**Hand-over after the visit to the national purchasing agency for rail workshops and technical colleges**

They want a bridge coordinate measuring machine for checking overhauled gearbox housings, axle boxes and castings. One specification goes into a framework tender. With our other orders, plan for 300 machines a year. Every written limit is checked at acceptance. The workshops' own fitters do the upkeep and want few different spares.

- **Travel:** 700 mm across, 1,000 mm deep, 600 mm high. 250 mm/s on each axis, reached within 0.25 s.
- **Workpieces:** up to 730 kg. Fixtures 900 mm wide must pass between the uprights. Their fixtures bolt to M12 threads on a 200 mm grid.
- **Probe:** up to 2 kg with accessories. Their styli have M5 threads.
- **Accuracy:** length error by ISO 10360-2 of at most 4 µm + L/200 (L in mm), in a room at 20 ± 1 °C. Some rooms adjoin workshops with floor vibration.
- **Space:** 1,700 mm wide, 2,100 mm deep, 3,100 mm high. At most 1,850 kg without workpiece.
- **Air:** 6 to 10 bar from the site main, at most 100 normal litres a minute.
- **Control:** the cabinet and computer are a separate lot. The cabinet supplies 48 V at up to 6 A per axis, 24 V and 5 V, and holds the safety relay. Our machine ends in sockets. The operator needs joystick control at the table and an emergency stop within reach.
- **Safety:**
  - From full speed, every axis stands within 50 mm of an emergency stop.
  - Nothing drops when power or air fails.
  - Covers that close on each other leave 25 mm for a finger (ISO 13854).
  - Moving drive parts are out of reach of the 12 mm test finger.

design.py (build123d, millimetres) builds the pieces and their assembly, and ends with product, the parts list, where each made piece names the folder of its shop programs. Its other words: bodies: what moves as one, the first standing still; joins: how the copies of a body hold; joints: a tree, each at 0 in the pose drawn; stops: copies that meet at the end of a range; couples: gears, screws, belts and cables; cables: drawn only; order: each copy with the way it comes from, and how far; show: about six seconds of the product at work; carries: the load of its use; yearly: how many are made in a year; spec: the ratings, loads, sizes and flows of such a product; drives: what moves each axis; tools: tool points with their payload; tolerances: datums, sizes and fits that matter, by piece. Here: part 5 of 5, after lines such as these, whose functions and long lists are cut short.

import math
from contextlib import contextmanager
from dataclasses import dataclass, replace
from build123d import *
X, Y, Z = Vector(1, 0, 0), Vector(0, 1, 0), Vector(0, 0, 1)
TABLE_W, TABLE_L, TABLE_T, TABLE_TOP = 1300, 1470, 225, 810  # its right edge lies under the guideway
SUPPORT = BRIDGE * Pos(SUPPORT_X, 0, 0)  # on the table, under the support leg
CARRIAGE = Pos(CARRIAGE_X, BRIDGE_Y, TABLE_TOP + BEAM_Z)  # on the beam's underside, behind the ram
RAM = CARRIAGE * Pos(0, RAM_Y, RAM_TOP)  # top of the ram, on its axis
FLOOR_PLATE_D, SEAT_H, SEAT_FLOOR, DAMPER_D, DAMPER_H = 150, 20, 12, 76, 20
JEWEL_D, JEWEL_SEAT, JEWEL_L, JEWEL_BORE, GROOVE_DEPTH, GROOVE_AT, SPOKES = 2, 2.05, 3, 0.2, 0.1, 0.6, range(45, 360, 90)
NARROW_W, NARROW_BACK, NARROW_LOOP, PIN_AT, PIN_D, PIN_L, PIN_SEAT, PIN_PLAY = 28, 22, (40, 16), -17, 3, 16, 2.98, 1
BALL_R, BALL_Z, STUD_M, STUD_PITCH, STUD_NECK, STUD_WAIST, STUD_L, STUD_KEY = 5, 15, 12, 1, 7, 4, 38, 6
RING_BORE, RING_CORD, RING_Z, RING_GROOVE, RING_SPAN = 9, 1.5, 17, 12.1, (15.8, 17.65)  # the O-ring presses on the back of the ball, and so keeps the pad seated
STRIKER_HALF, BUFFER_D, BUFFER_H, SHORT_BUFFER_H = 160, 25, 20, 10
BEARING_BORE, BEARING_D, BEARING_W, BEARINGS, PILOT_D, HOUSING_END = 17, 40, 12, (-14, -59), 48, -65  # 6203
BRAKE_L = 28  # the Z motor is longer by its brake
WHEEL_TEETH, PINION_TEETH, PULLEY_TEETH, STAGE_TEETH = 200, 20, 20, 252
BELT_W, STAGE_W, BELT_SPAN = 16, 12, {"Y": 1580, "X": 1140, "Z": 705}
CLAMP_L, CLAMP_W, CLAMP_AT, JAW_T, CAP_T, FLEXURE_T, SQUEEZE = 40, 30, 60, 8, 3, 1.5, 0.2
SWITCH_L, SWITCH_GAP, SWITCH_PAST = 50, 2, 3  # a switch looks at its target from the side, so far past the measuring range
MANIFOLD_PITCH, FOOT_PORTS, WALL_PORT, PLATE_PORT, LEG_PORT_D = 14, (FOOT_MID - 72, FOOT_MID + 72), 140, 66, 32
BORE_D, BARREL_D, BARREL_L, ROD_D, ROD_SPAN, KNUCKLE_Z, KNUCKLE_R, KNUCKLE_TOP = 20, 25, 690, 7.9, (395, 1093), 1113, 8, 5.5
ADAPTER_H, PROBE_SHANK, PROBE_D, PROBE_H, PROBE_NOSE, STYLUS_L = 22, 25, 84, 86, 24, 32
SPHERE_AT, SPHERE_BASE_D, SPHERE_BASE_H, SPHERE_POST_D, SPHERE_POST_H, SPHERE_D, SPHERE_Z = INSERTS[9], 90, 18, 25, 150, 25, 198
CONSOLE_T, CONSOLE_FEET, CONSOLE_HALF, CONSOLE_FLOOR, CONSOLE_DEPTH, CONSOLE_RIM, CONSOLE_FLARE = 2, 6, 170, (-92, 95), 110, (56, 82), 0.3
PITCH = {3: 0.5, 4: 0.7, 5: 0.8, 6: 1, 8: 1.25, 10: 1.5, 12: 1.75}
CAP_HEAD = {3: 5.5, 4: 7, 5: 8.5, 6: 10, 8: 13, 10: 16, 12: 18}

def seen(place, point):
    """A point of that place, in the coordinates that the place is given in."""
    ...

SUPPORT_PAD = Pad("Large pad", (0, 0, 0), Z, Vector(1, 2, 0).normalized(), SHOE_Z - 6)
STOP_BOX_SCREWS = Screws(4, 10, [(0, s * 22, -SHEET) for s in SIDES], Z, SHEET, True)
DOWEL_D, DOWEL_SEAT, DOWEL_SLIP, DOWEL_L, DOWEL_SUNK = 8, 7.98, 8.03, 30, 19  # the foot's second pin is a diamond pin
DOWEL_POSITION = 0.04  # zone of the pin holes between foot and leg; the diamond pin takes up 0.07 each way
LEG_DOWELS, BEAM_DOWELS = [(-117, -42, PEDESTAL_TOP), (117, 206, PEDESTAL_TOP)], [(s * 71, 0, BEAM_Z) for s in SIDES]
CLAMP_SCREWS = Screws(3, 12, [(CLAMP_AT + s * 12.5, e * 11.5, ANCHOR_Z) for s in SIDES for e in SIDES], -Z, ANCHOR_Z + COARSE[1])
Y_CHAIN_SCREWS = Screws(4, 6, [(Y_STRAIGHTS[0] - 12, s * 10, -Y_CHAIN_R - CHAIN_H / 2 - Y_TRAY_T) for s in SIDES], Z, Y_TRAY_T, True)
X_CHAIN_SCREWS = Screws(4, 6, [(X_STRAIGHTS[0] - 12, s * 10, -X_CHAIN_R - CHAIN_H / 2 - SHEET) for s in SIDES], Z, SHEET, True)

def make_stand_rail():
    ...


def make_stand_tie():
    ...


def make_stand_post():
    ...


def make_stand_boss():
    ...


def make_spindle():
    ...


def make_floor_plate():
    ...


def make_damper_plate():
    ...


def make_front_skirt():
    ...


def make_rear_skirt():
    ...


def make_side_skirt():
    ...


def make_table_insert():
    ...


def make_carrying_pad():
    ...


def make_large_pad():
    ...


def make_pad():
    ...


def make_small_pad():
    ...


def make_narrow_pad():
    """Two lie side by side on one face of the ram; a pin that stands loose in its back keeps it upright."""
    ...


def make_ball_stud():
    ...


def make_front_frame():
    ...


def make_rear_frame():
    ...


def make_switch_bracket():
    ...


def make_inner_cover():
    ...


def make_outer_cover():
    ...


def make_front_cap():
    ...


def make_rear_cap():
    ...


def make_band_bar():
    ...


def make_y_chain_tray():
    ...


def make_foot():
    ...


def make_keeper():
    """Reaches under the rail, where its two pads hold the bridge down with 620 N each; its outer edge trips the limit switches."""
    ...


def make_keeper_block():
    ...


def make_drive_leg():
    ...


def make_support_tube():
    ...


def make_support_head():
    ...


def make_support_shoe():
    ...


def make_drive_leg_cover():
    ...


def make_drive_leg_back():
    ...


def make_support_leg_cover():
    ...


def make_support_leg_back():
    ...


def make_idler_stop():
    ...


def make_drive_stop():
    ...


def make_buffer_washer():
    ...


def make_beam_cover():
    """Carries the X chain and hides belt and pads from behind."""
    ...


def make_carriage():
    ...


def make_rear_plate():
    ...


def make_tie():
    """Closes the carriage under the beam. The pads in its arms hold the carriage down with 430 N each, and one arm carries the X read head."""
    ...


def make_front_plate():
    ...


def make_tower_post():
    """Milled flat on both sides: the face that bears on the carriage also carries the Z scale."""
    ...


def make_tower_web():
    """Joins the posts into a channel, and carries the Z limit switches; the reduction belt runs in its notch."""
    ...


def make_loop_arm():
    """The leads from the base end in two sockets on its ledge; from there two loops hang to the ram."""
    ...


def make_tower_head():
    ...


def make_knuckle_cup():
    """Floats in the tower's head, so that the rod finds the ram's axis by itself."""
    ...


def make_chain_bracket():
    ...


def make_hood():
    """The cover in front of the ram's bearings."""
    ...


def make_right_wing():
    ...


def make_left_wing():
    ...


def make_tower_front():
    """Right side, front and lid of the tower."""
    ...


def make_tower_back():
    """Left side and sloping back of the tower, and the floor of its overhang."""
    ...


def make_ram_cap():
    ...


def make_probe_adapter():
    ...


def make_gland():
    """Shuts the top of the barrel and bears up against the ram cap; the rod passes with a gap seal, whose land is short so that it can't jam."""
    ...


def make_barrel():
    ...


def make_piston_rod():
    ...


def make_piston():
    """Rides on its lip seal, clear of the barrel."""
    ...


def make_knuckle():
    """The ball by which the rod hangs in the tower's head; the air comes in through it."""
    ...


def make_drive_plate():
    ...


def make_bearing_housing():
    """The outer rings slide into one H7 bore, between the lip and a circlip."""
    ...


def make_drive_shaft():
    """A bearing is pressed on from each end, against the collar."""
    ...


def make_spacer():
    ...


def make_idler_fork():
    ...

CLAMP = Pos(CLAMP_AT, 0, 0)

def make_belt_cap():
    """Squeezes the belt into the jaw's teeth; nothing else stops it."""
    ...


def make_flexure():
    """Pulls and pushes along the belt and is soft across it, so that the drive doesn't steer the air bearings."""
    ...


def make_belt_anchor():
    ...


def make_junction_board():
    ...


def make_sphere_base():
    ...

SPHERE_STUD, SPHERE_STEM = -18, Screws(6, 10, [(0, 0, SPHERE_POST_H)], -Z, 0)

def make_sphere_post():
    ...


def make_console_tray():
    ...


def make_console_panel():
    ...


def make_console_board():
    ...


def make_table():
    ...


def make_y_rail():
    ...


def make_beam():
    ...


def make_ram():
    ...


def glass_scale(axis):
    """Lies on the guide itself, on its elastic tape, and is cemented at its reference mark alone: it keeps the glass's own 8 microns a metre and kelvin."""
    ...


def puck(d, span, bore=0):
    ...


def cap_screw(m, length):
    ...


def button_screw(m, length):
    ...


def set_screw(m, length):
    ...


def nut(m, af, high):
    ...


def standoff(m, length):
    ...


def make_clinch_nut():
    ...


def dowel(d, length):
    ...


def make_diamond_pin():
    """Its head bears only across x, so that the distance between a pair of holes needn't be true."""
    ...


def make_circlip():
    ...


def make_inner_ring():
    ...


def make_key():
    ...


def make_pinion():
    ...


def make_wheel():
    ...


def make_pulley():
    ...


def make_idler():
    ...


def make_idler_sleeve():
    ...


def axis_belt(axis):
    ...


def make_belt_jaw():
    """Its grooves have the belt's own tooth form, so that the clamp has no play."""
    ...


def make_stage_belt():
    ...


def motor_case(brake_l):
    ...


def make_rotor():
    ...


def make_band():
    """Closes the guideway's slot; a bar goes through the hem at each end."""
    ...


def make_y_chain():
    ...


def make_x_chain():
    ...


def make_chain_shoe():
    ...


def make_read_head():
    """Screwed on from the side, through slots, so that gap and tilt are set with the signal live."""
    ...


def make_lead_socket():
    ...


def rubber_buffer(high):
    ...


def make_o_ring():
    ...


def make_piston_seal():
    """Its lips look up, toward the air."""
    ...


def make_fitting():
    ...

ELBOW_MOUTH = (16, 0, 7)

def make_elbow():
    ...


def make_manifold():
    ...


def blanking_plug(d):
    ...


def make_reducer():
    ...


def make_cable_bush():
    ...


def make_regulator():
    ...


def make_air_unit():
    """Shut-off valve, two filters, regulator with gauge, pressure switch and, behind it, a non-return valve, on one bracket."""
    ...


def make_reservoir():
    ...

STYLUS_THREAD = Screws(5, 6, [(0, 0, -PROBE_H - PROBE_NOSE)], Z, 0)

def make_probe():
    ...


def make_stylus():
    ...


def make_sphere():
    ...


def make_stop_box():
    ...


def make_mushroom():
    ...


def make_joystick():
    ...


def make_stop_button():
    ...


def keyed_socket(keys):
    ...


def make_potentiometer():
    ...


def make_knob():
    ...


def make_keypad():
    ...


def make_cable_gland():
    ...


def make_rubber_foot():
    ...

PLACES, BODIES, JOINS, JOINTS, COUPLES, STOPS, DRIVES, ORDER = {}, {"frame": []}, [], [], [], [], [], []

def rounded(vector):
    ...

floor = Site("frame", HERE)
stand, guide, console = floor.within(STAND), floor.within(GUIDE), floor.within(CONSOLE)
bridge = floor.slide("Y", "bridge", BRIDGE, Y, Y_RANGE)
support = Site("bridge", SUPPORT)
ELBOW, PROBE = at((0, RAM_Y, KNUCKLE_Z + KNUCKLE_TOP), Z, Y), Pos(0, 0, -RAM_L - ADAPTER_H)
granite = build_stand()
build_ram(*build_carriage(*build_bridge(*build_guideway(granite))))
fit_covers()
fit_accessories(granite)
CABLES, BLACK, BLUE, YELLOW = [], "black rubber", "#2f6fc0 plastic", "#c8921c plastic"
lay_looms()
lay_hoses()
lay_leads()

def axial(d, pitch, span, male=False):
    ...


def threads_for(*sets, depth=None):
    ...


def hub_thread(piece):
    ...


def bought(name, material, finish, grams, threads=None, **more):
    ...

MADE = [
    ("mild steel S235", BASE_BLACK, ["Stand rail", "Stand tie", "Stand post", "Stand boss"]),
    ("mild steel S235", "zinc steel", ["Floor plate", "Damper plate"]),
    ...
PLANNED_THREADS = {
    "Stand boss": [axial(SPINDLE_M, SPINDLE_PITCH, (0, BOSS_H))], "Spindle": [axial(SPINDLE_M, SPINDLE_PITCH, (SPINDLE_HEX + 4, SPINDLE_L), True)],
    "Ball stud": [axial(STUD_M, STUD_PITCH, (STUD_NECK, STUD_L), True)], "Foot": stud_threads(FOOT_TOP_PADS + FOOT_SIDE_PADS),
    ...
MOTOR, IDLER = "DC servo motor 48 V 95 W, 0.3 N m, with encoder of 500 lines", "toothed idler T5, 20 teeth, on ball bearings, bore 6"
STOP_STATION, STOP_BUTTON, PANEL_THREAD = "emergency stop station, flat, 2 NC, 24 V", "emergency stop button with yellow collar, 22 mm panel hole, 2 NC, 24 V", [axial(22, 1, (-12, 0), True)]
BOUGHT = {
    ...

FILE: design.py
    "Wheel": bought("timing pulley 2 mm, 200 teeth, 12 mm belt, bore 15 with keyway", "aluminium", "aluminium", 180, hub_thread("Wheel")),
    "Pulley": bought("timing pulley T5, 20 teeth, 16 mm belt, bore 15 with keyway", "aluminium", "aluminium", 35, hub_thread("Pulley")),
    "Idler": bought(IDLER, "aluminium", "aluminium", 27), "Idler sleeve": bought(IDLER, "steel", "steel", 24),
    "Reduction belt": bought(f"timing belt 2 mm, 12 wide, endless, {STAGE_TEETH} teeth", "rubber", "black rubber", 8, flexible=True),
    **{f"{axis} belt": bought(f"timing belt T5, 16 wide, steel cords, endless, {2 * span + 100} long", "polyurethane rubber", "black rubber", round(span * 0.07), flexible=True) for axis, span in BELT_SPAN.items()},
    "Bearing outer ring": {"bought": "BEARING 6203"}, "Bearing inner ring": {"bought": "BEARING 6203"},
    "Belt jaw": bought("toothed clamp plate for a T5 belt 16 wide, 40 x 30 x 8, tapped M3", "aluminium", "aluminium", 23, threads_for(CLAMP_SCREWS.within(CLAMP.inverse()), depth=JAW_T)),
    "Circlip": bought("bore circlip DIN 472 40 x 1.75, groove 42.5 x 1.85", "spring steel", "black steel", 5, flexible=True),
    "Key": bought("parallel key DIN6885 A 5 x 5 x 16", "steel", "steel", 2.9), "Dowel": {"bought": f"ISO2338 {DOWEL_D}x{DOWEL_L}"}, "Pad pin": {"bought": f"ISO2338 {PIN_D}x{PIN_L}"},
    "Diamond pin": bought(f"diamond locating pin {DOWEL_D} x {DOWEL_L}, hardened, ground to m6", "steel", "steel", 9.6), "O-ring": {"bought": f"ORING {RING_BORE}x{RING_CORD}"},
    "Piston seal": bought("low-friction piston lip seal for air, 20 x 14 x 2.5", "rubber NBR", "black rubber", 0.3),
    "Band": bought("cover band 196 x 1, coated fabric, hemmed", "rubber", "#55565c plastic", 390, flexible=True),
    "Y chain": bought("cable chain 44 x 25, radius 72, end link with brass bushes and tie comb", "PA6", "black plastic", 220, threads_for(Y_CHAIN_SCREWS, depth=5)),
    "X chain": bought("cable chain 44 x 25, radius 55, end link with brass bushes and tie comb", "PA6", "black plastic", 165, threads_for(X_CHAIN_SCREWS, depth=5)),
    "Chain shoe": bought("end bracket for cable chain 44 x 25, with tie comb", "PA6", "black plastic", 10),
    "Air fitting": bought("miniature push-in fitting M5, 4 mm tube, straight", "brass", "nickel", 3.5, [axial(5, PITCH[5], (-4, 0), True)]),
    "Air elbow": bought("miniature push-in fitting M5, 4 mm tube, elbow", "brass", "nickel", 7, [axial(5, PITCH[5], (-4, 0), True)]),
    "Manifold": bought("push-in air manifold, 6 mm through, twelve outlets 4 mm", "PBT", "#30343a plastic", 42),
    **{f"Blanking plug {d}": bought(f"blanking plug for push-in fittings, {d} mm", "PBT", "#30343a plastic", d / 10) for d in (4, 6)},
    "Tube reducer": bought("push-in adapter, 6 mm stem to 4 mm tube", "PBT", "#30343a plastic", 1.2),
    "Jewel": bought(f"sapphire orifice {JEWEL_BORE} in a brass holder {JEWEL_D} x {JEWEL_L}", "brass", "brass", 0.08),
    "Cable bush": bought(f"open bush for a {LEG_PORT_D} mm hole", "PA6", "black plastic", 1.4),
    "Regulator": bought("miniature precision air regulator, 0 to 7 bar", "aluminium", "aluminium", 120),
    "Air unit": bought("air service unit G1/4, 10 bar: valve, two filters, regulator, pressure switch 24 V, non-return valve", "aluminium", "aluminium", 1350),
    "Reservoir": bought("air reservoir 0.75 l, 16 bar, G1/4, with feet", "stainless steel 304", "stainless steel", 750),
    "Probe": bought("touch-trigger probe head 84 mm, shank 25 with socket, 5 V", "aluminium", "#b9bcbf paint", 900, threads_for(STYLUS_THREAD)),
    "Stylus": bought("stylus M5, 32 long, ruby ball 8", "steel", "blackened steel", 11, [axial(5, PITCH[5], (0, 6), True)]),
    "Reference sphere": bought("ceramic reference sphere 25 on stem M6", "alumina ceramic", "#c9c29a paint", 52, [axial(SPHERE_STEM.m, PITCH[6], (-SPHERE_STEM.length, 0), True)]),
    "Stop box": bought(STOP_STATION, "PC", "#d9a514 plastic", 110, threads_for(STOP_BOX_SCREWS)), "Stop box button": bought(STOP_STATION, "PC", "#a3201a plastic", 8),
    "Stop button": bought(STOP_BUTTON, "PC", "#d9a514 plastic", 28, PANEL_THREAD), "Stop button head": bought(STOP_BUTTON, "PC", "#a3201a plastic", 8),
    "Joystick": bought("Hall-effect joystick, two axes, 5 V, 22 mm panel hole", "PA6", "black plastic", 40, PANEL_THREAD),
    "Socket": bought("circular panel socket M22, one key, 19 poles, 63 V 8 A", "zinc", "nickel", 40, PANEL_THREAD),
    "Signal socket": bought("circular panel socket M22, three keys, 26 poles, 30 V 2 A", "zinc", "nickel", 40, PANEL_THREAD),
    "Stop socket": bought("circular panel socket M22, two keys, 12 poles, 30 V 2 A", "zinc", "nickel", 40, PANEL_THREAD),
    "Panel nut M22x1": bought("panel nut M22 x 1", "brass", "nickel", 8, [axial(22, 1, (0, 4))]),
    "Potentiometer": bought("potentiometer 10k, bush M7, knurled shaft 6", "zinc", "zinc steel", 11, [axial(7, 0.75, (0, 7), True)]),
    "Panel nut M7": bought("panel nut M7 x 0.75", "brass", "nickel", 0.8, [axial(7, 0.75, (0, 2))]),
    "Knob": bought("push-on control knob 28, for a knurled shaft 6", "ABS", "black plastic", 6), "Keypad": bought("membrane keypad, 40 keys, with display", "PET", "#4c4e52 plastic", 80),
    "Cable gland": {"bought": "GLAND M12"}, "Gland nut": bought("gland lock nut M12 x 1.5", "PA6", "black plastic", 0.8, [axial(12, 1.5, (0, 5))]),
    "Rubber foot": {"bought": f"FOOT 20x{CONSOLE_FEET}"}, "Nut M6": {"bought": "ISO4032 M6"}, "Clinch nut": {"bought": "CLINCH M3"}}


def hardware(name):
    """Screws, nuts and standoffs say their size in their name."""
    kind, size = name.rsplit(" ", 1)
    if kind != "Standoff":
        return {"bought": {"Cap screw": "ISO4762", "Button screw": "ISO7380", "Set screw": "ISO4026", "Lock nut": "ISO4035"}[kind] + " " + size}
    m, length = (int(number) for number in size[1:].split("x"))
    return bought(f"steel hexagon standoff M{m} x {length}, male and female", "steel", "zinc steel", round(0.0062 * CAP_HEAD[m] ** 2 * length, 1),
                  [axial(m, PITCH[m], (-2 * m, 0), True), axial(m, PITCH[m], (length - 2 * m, length))])


PIECES = {name: {"folder": name.lower().replace(" ", "_"), "material": material, "finish": finish} for material, finish, names in MADE for name in names}
for name, threads in PLANNED_THREADS.items():
    PIECES[name]["threads"] = threads
PIECES.update({name: BOUGHT.get(name) or hardware(name) for name in PLACES if name not in PIECES})


def pin_holes(way, d):
    """Foot and leg: both pin holes are reamed through the bushes of one jig plate, which lies on the joint face."""
    bores = [rounded(Vector(spot) + way * DOWEL_D) for spot in LEG_DOWELS]
    face = rounded(Vector(LEG_DOWELS[0]) + Y * 2 * DOWEL_D)
    return {"datums": [face, *bores], "features": [{"at": bore, "d": d, "size": "H7", "position": DOWEL_POSITION} for bore in bores]}


TOLERANCES = {"Foot": pin_holes(-Z, DOWEL_SEAT), "Drive leg": pin_holes(Z, DOWEL_SLIP)}


def copies(name, piece):
    return [place * piece for place in PLACES[name]]


if __name__ == "__main__":
    assembly = Compound(children=[
        *copies("Floor plate", make_floor_plate()),  # Floor plate
        *copies("Stand rail", make_stand_rail()),  # Stand rail
        *copies("Stand tie", make_stand_tie()),  # Stand tie
        *copies("Stand post", make_stand_post()),  # Stand post
        *copies("Stand boss", make_stand_boss()),  # Stand boss
        *copies("Lock nut M20x1.5", nut(20, 30, 10)),  # Lock nut M20x1.5
        *copies("Spindle", make_spindle()),  # Spindle
        *copies("Damper plate", make_damper_plate()),  # Damper plate
        *copies("Damper", puck(DAMPER_D, (0, DAMPER_H))),  # Damper
        *copies("Table", make_table()),  # Table
        *copies("Table insert", make_table_insert()),  # Table insert
        *copies("Y rail", make_y_rail()),  # Y rail
        *copies("Front frame", make_front_frame()),  # Front frame
        *copies("Rear frame", make_rear_frame()),  # Rear frame
        *copies("Switch bracket", make_switch_bracket()),  # Switch bracket
        *copies("Y scale", glass_scale("Y")),  # Y scale
        *copies("Y chain tray", make_y_chain_tray()),  # Y chain tray
        *copies("Y chain", make_y_chain()),  # Y chain
        *copies("Spacer", make_spacer()),  # Spacer
        *copies("Bearing housing", make_bearing_housing()),  # Bearing housing
        *copies("Bearing outer ring", puck(BEARING_D, (0, BEARING_W), 24.5)),  # Bearing outer ring
        *copies("Bearing inner ring", make_inner_ring()),  # Bearing inner ring
        *copies("Drive shaft", make_drive_shaft()),  # Drive shaft
        *copies("Circlip", make_circlip()),  # Circlip
        *copies("Drive plate", make_drive_plate()),  # Drive plate
        *copies("Motor", motor_case(0)),  # Motor
        *copies("Motor rotor", make_rotor()),  # Motor rotor
        *copies("Pinion", make_pinion()),  # Pinion
        *copies("Key", make_key()),  # Key
        *copies("Wheel", make_wheel()),  # Wheel
        *copies("Pulley", make_pulley()),  # Pulley
        *copies("Reduction belt", make_stage_belt()),  # Reduction belt
        *copies("Junction board", make_junction_board()),  # Junction board
        *copies("Lock nut M8", nut(8, 13, 4)),  # Lock nut M8
        *copies("Idler fork", make_idler_fork()),  # Idler fork
        *copies("Idler sleeve", make_idler_sleeve()),  # Idler sleeve
        *copies("Idler", make_idler()),  # Idler
        *copies("Limit switch", puck(STUD_M, (-SWITCH_L, 0))),  # Limit switch
        *copies("Lock nut M12x1", nut(12, 18, 6)),  # Lock nut M12x1
        *copies("Buffer", rubber_buffer(BUFFER_H)),  # Buffer
        *copies("Buffer washer", make_buffer_washer()),  # Buffer washer
        *copies("Short buffer", rubber_buffer(SHORT_BUFFER_H)),  # Short buffer
        *copies("Carrying pad", make_carrying_pad()),  # Carrying pad
        *copies("Large pad", make_large_pad()),  # Large pad
        *copies("O-ring", make_o_ring()),  # O-ring
        *copies("Jewel", puck(JEWEL_D, (0, JEWEL_L), JEWEL_BORE)),  # Jewel
        *copies("Air fitting", make_fitting()),  # Air fitting
        *copies("Pad", make_pad()),  # Pad
        *copies("Foot", make_foot()),  # Foot
        *copies("Keeper", make_keeper()),  # Keeper
        *copies("Keeper block", make_keeper_block()),  # Keeper block
        *copies("Manifold", make_manifold()),  # Manifold
        *copies("Blanking plug 4", blanking_plug(4)),  # Blanking plug 4
        *copies("Read head", make_read_head()),  # Read head
        *copies("Chain shoe", make_chain_shoe()),  # Chain shoe
        *copies("Belt anchor", make_belt_anchor()),  # Belt anchor
        *copies("Flexure", make_flexure()),  # Flexure
        *copies("Dowel", dowel(DOWEL_D, DOWEL_L)),  # Dowel
        *copies("Diamond pin", make_diamond_pin()),  # Diamond pin
        *copies("Ball stud", make_ball_stud()),  # Ball stud
        *copies("Y belt", axis_belt("Y")),  # Y belt
        *copies("Belt jaw", make_belt_jaw()),  # Belt jaw
        *copies("Belt cap", make_belt_cap()),  # Belt cap
        *copies("Band", make_band()),  # Band
        *copies("Band bar", make_band_bar()),  # Band bar
        *copies("Drive leg", make_drive_leg()),  # Drive leg
        *copies("Cable bush", make_cable_bush()),  # Cable bush
        *copies("Support tube", make_support_tube()),  # Support tube
        *copies("Support shoe", make_support_shoe()),  # Support shoe
        *copies("Support head", make_support_head()),  # Support head
        *copies("Beam", make_beam()),  # Beam
        *copies("X scale", glass_scale("X")),  # X scale
        *copies("Idler stop", make_idler_stop()),  # Idler stop
        *copies("Drive stop", make_drive_stop()),  # Drive stop
        *copies("Carriage", make_carriage()),  # Carriage
        *copies("Pad pin", dowel(PIN_D, PIN_L)),  # Pad pin
        *copies("Narrow pad", make_narrow_pad()),  # Narrow pad
        *copies("Tube reducer", make_reducer()),  # Tube reducer
        *copies("Blanking plug 6", blanking_plug(6)),  # Blanking plug 6
        *copies("Brake motor", motor_case(BRAKE_L)),  # Brake motor
        *copies("Brake motor rotor", make_rotor()),  # Brake motor rotor
        *copies("Rear plate", make_rear_plate()),  # Rear plate
        *copies("Regulator", make_regulator()),  # Regulator
        *copies("Chain bracket", make_chain_bracket()),  # Chain bracket
        *copies("Tie", make_tie()),  # Tie
        *copies("X belt", axis_belt("X")),  # X belt
        *copies("Piston rod", make_piston_rod()),  # Piston rod
        *copies("Piston", make_piston()),  # Piston
        *copies("Piston seal", make_piston_seal()),  # Piston seal
        *copies("Gland", make_gland()),  # Gland
        *copies("Barrel", make_barrel()),  # Barrel
        *copies("Ram cap", make_ram_cap()),  # Ram cap
        *copies("Ram", make_ram()),  # Ram
        *copies("Probe adapter", make_probe_adapter()),  # Probe adapter
        *copies("Small pad", make_small_pad()),  # Small pad
        *copies("Front plate", make_front_plate()),  # Front plate
        *copies("Tower post", make_tower_post()),  # Tower post
        *copies("Z scale", glass_scale("Z")),  # Z scale
        *copies("Loop arm", make_loop_arm()),  # Loop arm
        *copies("Lead socket", make_lead_socket()),  # Lead socket
        *copies("Lock nut M8x1", nut(8, 13, 4)),  # Lock nut M8x1
        *copies("Tower web", make_tower_web()),  # Tower web
        *copies("Tower head", make_tower_head()),  # Tower head
        *copies("Knuckle cup", make_knuckle_cup()),  # Knuckle cup
        *copies("Knuckle", make_knuckle()),  # Knuckle
        *copies("Air elbow", make_elbow()),  # Air elbow
        *copies("Z belt", axis_belt("Z")),  # Z belt
        *copies("Probe", make_probe()),  # Probe
        *copies("Stylus", make_stylus()),  # Stylus
        *copies("Beam cover", make_beam_cover()),  # Beam cover
        *copies("X chain", make_x_chain()),  # X chain
        *copies("Drive leg back", make_drive_leg_back()),  # Drive leg back
        *copies("Drive leg cover", make_drive_leg_cover()),  # Drive leg cover
        *copies("Support leg back", make_support_leg_back()),  # Support leg back
        *copies("Support leg cover", make_support_leg_cover()),  # Support leg cover
        *copies("Left wing", make_left_wing()),  # Left wing
        *copies("Right wing", make_right_wing()),  # Right wing
        *copies("Tower back", make_tower_back()),  # Tower back
        *copies("Tower front", make_tower_front()),  # Tower front
        *copies("Hood", make_hood()),  # Hood
        *copies("Front skirt", make_front_skirt()),  # Front skirt
        *copies("Rear skirt", make_rear_skirt()),  # Rear skirt
        *copies("Air unit", make_air_unit()),  # Air unit
        *copies("Reservoir", make_reservoir()),  # Reservoir
        *copies("Nut M6", nut(6, 10, 5.2)),  # Nut M6
        *copies("Side skirt", make_side_skirt()),  # Side skirt
        *copies("Inner cover", make_inner_cover()),  # Inner cover
        *copies("Outer cover", make_outer_cover()),  # Outer cover
        *copies("Front cap", make_front_cap()),  # Front cap
        *copies("Stop box", make_stop_box()),  # Stop box
        *copies("Stop box button", make_mushroom()),  # Stop box button
        *copies("Rear cap", make_rear_cap()),  # Rear cap
        *copies("Socket", keyed_socket(1)),  # Socket
        *copies("Signal socket", keyed_socket(3)),  # Signal socket
        *copies("Stop socket", keyed_socket(2)),  # Stop socket
        *copies("Panel nut M22x1", nut(22, 26, 4)),  # Panel nut M22x1
        *copies("Cable gland", make_cable_gland()),  # Cable gland
        *copies("Gland nut", nut(12, 17, 5)),  # Gland nut
        *copies("Sphere base", make_sphere_base()),  # Sphere base
        *copies("Sphere post", make_sphere_post()),  # Sphere post
        *copies("Reference sphere", make_sphere()),  # Reference sphere
        *copies("Console tray", make_console_tray()),  # Console tray
        *copies("Clinch nut", make_clinch_nut()),  # Clinch nut
        *copies("Rubber foot", make_rubber_foot()),  # Rubber foot
        *copies("Console board", make_console_board()),  # Console board

        *copies("Console panel", make_console_panel()),  # Console panel
        *copies("Keypad", make_keypad()),  # Keypad
        *copies("Joystick", make_joystick()),  # Joystick
        *copies("Stop button", make_stop_button()),  # Stop button
        *copies("Stop button head", make_mushroom()),  # Stop button head
        *copies("Potentiometer", make_potentiometer()),  # Potentiometer
        *copies("Panel nut M7", nut(7, 10, 2)),  # Panel nut M7
        *copies("Knob", make_knob()),  # Knob
        *copies("Button screw M3x6", button_screw(3, 6)),  # Button screw M3x6
        *copies("Button screw M4x6", button_screw(4, 6)),  # Button screw M4x6
        *copies("Button screw M4x8", button_screw(4, 8)),  # Button screw M4x8
        *copies("Button screw M4x10", button_screw(4, 10)),  # Button screw M4x10
        *copies("Button screw M4x12", button_screw(4, 12)),  # Button screw M4x12
        *copies("Button screw M5x10", button_screw(5, 10)),  # Button screw M5x10
        *copies("Button screw M6x12", button_screw(6, 12)),  # Button screw M6x12
        *copies("Button screw M6x30", button_screw(6, 30)),  # Button screw M6x30
        *copies("Cap screw M3x12", cap_screw(3, 12)),  # Cap screw M3x12
        *copies("Cap screw M3x20", cap_screw(3, 20)),  # Cap screw M3x20
        *copies("Cap screw M4x14", cap_screw(4, 14)),  # Cap screw M4x14
        *copies("Cap screw M4x20", cap_screw(4, 20)),  # Cap screw M4x20
        *copies("Cap screw M4x35", cap_screw(4, 35)),  # Cap screw M4x35
        *copies("Cap screw M5x12", cap_screw(5, 12)),  # Cap screw M5x12
        *copies("Cap screw M5x16", cap_screw(5, 16)),  # Cap screw M5x16
        *copies("Cap screw M5x35", cap_screw(5, 35)),  # Cap screw M5x35
        *copies("Cap screw M6x12", cap_screw(6, 12)),  # Cap screw M6x12
        *copies("Cap screw M6x14", cap_screw(6, 14)),  # Cap screw M6x14
        *copies("Cap screw M6x25", cap_screw(6, 25)),  # Cap screw M6x25
        *copies("Cap screw M6x75", cap_screw(6, 75)),  # Cap screw M6x75
        *copies("Cap screw M6x80", cap_screw(6, 80)),  # Cap screw M6x80
        *copies("Cap screw M8x20", cap_screw(8, 20)),  # Cap screw M8x20
        *copies("Cap screw M8x25", cap_screw(8, 25)),  # Cap screw M8x25
        *copies("Cap screw M8x30", cap_screw(8, 30)),  # Cap screw M8x30
        *copies("Cap screw M8x75", cap_screw(8, 75)),  # Cap screw M8x75
        *copies("Cap screw M12x110", cap_screw(12, 110)),  # Cap screw M12x110
        *copies("Set screw M4x5", set_screw(4, 5)),  # Set screw M4x5
        *copies("Set screw M4x6", set_screw(4, 6)),  # Set screw M4x6
        *copies("Set screw M6x16", set_screw(6, 16)),  # Set screw M6x16
        *copies("Standoff M3x10", standoff(3, 10)),  # Standoff M3x10
        *copies("Standoff M4x10", standoff(4, 10)),  # Standoff M4x10
        *copies("Standoff M4x12", standoff(4, 12)),  # Standoff M4x12
        *copies("Standoff M4x25", standoff(4, 25)),  # Standoff M4x25
        *copies("Standoff M4x30", standoff(4, 30)),  # Standoff M4x30
        *copies("Standoff M4x35", standoff(4, 35)),  # Standoff M4x35
        *copies("Standoff M4x45", standoff(4, 45)),  # Standoff M4x45
    ])

ON_SPHERE = Vector(*SPHERE_AT, TABLE_TOP + SPHERE_Z + SPHERE_D / 2 + 4.5)
STYLUS_TIP = seen(RAM * PROBE, Z * -(PROBE_H + PROBE_NOSE + STYLUS_L))
REACH = ON_SPHERE - STYLUS_TIP
FLOWS = [  # through an air pad to its jewel, and down the hollow rod into the counterbalance
    {"of": "air", "bar": 5, "in": rounded(seen(SUPPORT, SUPPORT_PAD.hose(-2))), "out": rounded(seen(SUPPORT, SUPPORT_PAD.above(JEWEL_L + 1))), "bore": JEWEL_BORE},
    {"of": "air", "bar": 3.9, "in": rounded(seen(CARRIAGE * ELBOW, Vector(ELBOW_MOUTH) - X * 2)), "out": rounded(seen(RAM, (ROD_D / 2 + 3, 0, -100))), "bore": 1.5}]

product = {
    "name": "Moving-bridge coordinate measuring machine",
    "yearly": 300,
    "pieces": PIECES,
    "bodies": BODIES,
    "joins": JOINS,
    "joints": JOINTS,
    "stops": STOPS,
    "couples": COUPLES,
    "drives": DRIVES,
    "tools": [{"on": "Probe-1", "at": rounded(STYLUS_TIP), "payload_kg": 2}],
    "carries": [{"on": [granite], "newtons": 7160}],  # a workpiece of 730 kg
    "cables": CABLES,
    "order": ORDER,
    "tolerances": TOLERANCES,
    "show": [{"move": {"X": round(REACH.X), "Y": round(REACH.Y), "Z": round(REACH.Z + 40)}, "seconds": 0.9},
             {"move": {"Z": round(REACH.Z, 1)}, "seconds": 0.5},
             {"move": {"Z": 60}, "seconds": 0.7},
             {"move": {"X": 420, "Y": -400, "Z": -180}, "seconds": 2.2},
             {"move": {"X": 0, "Y": 0, "Z": 200}, "seconds": 1.7},
             {"move": {"Z": 0}, "seconds": 0.8}],
    "spec": {"size": [1497, 1844, 2805], "grams": 1550000, "volts": 48, "flows": FLOWS},
}
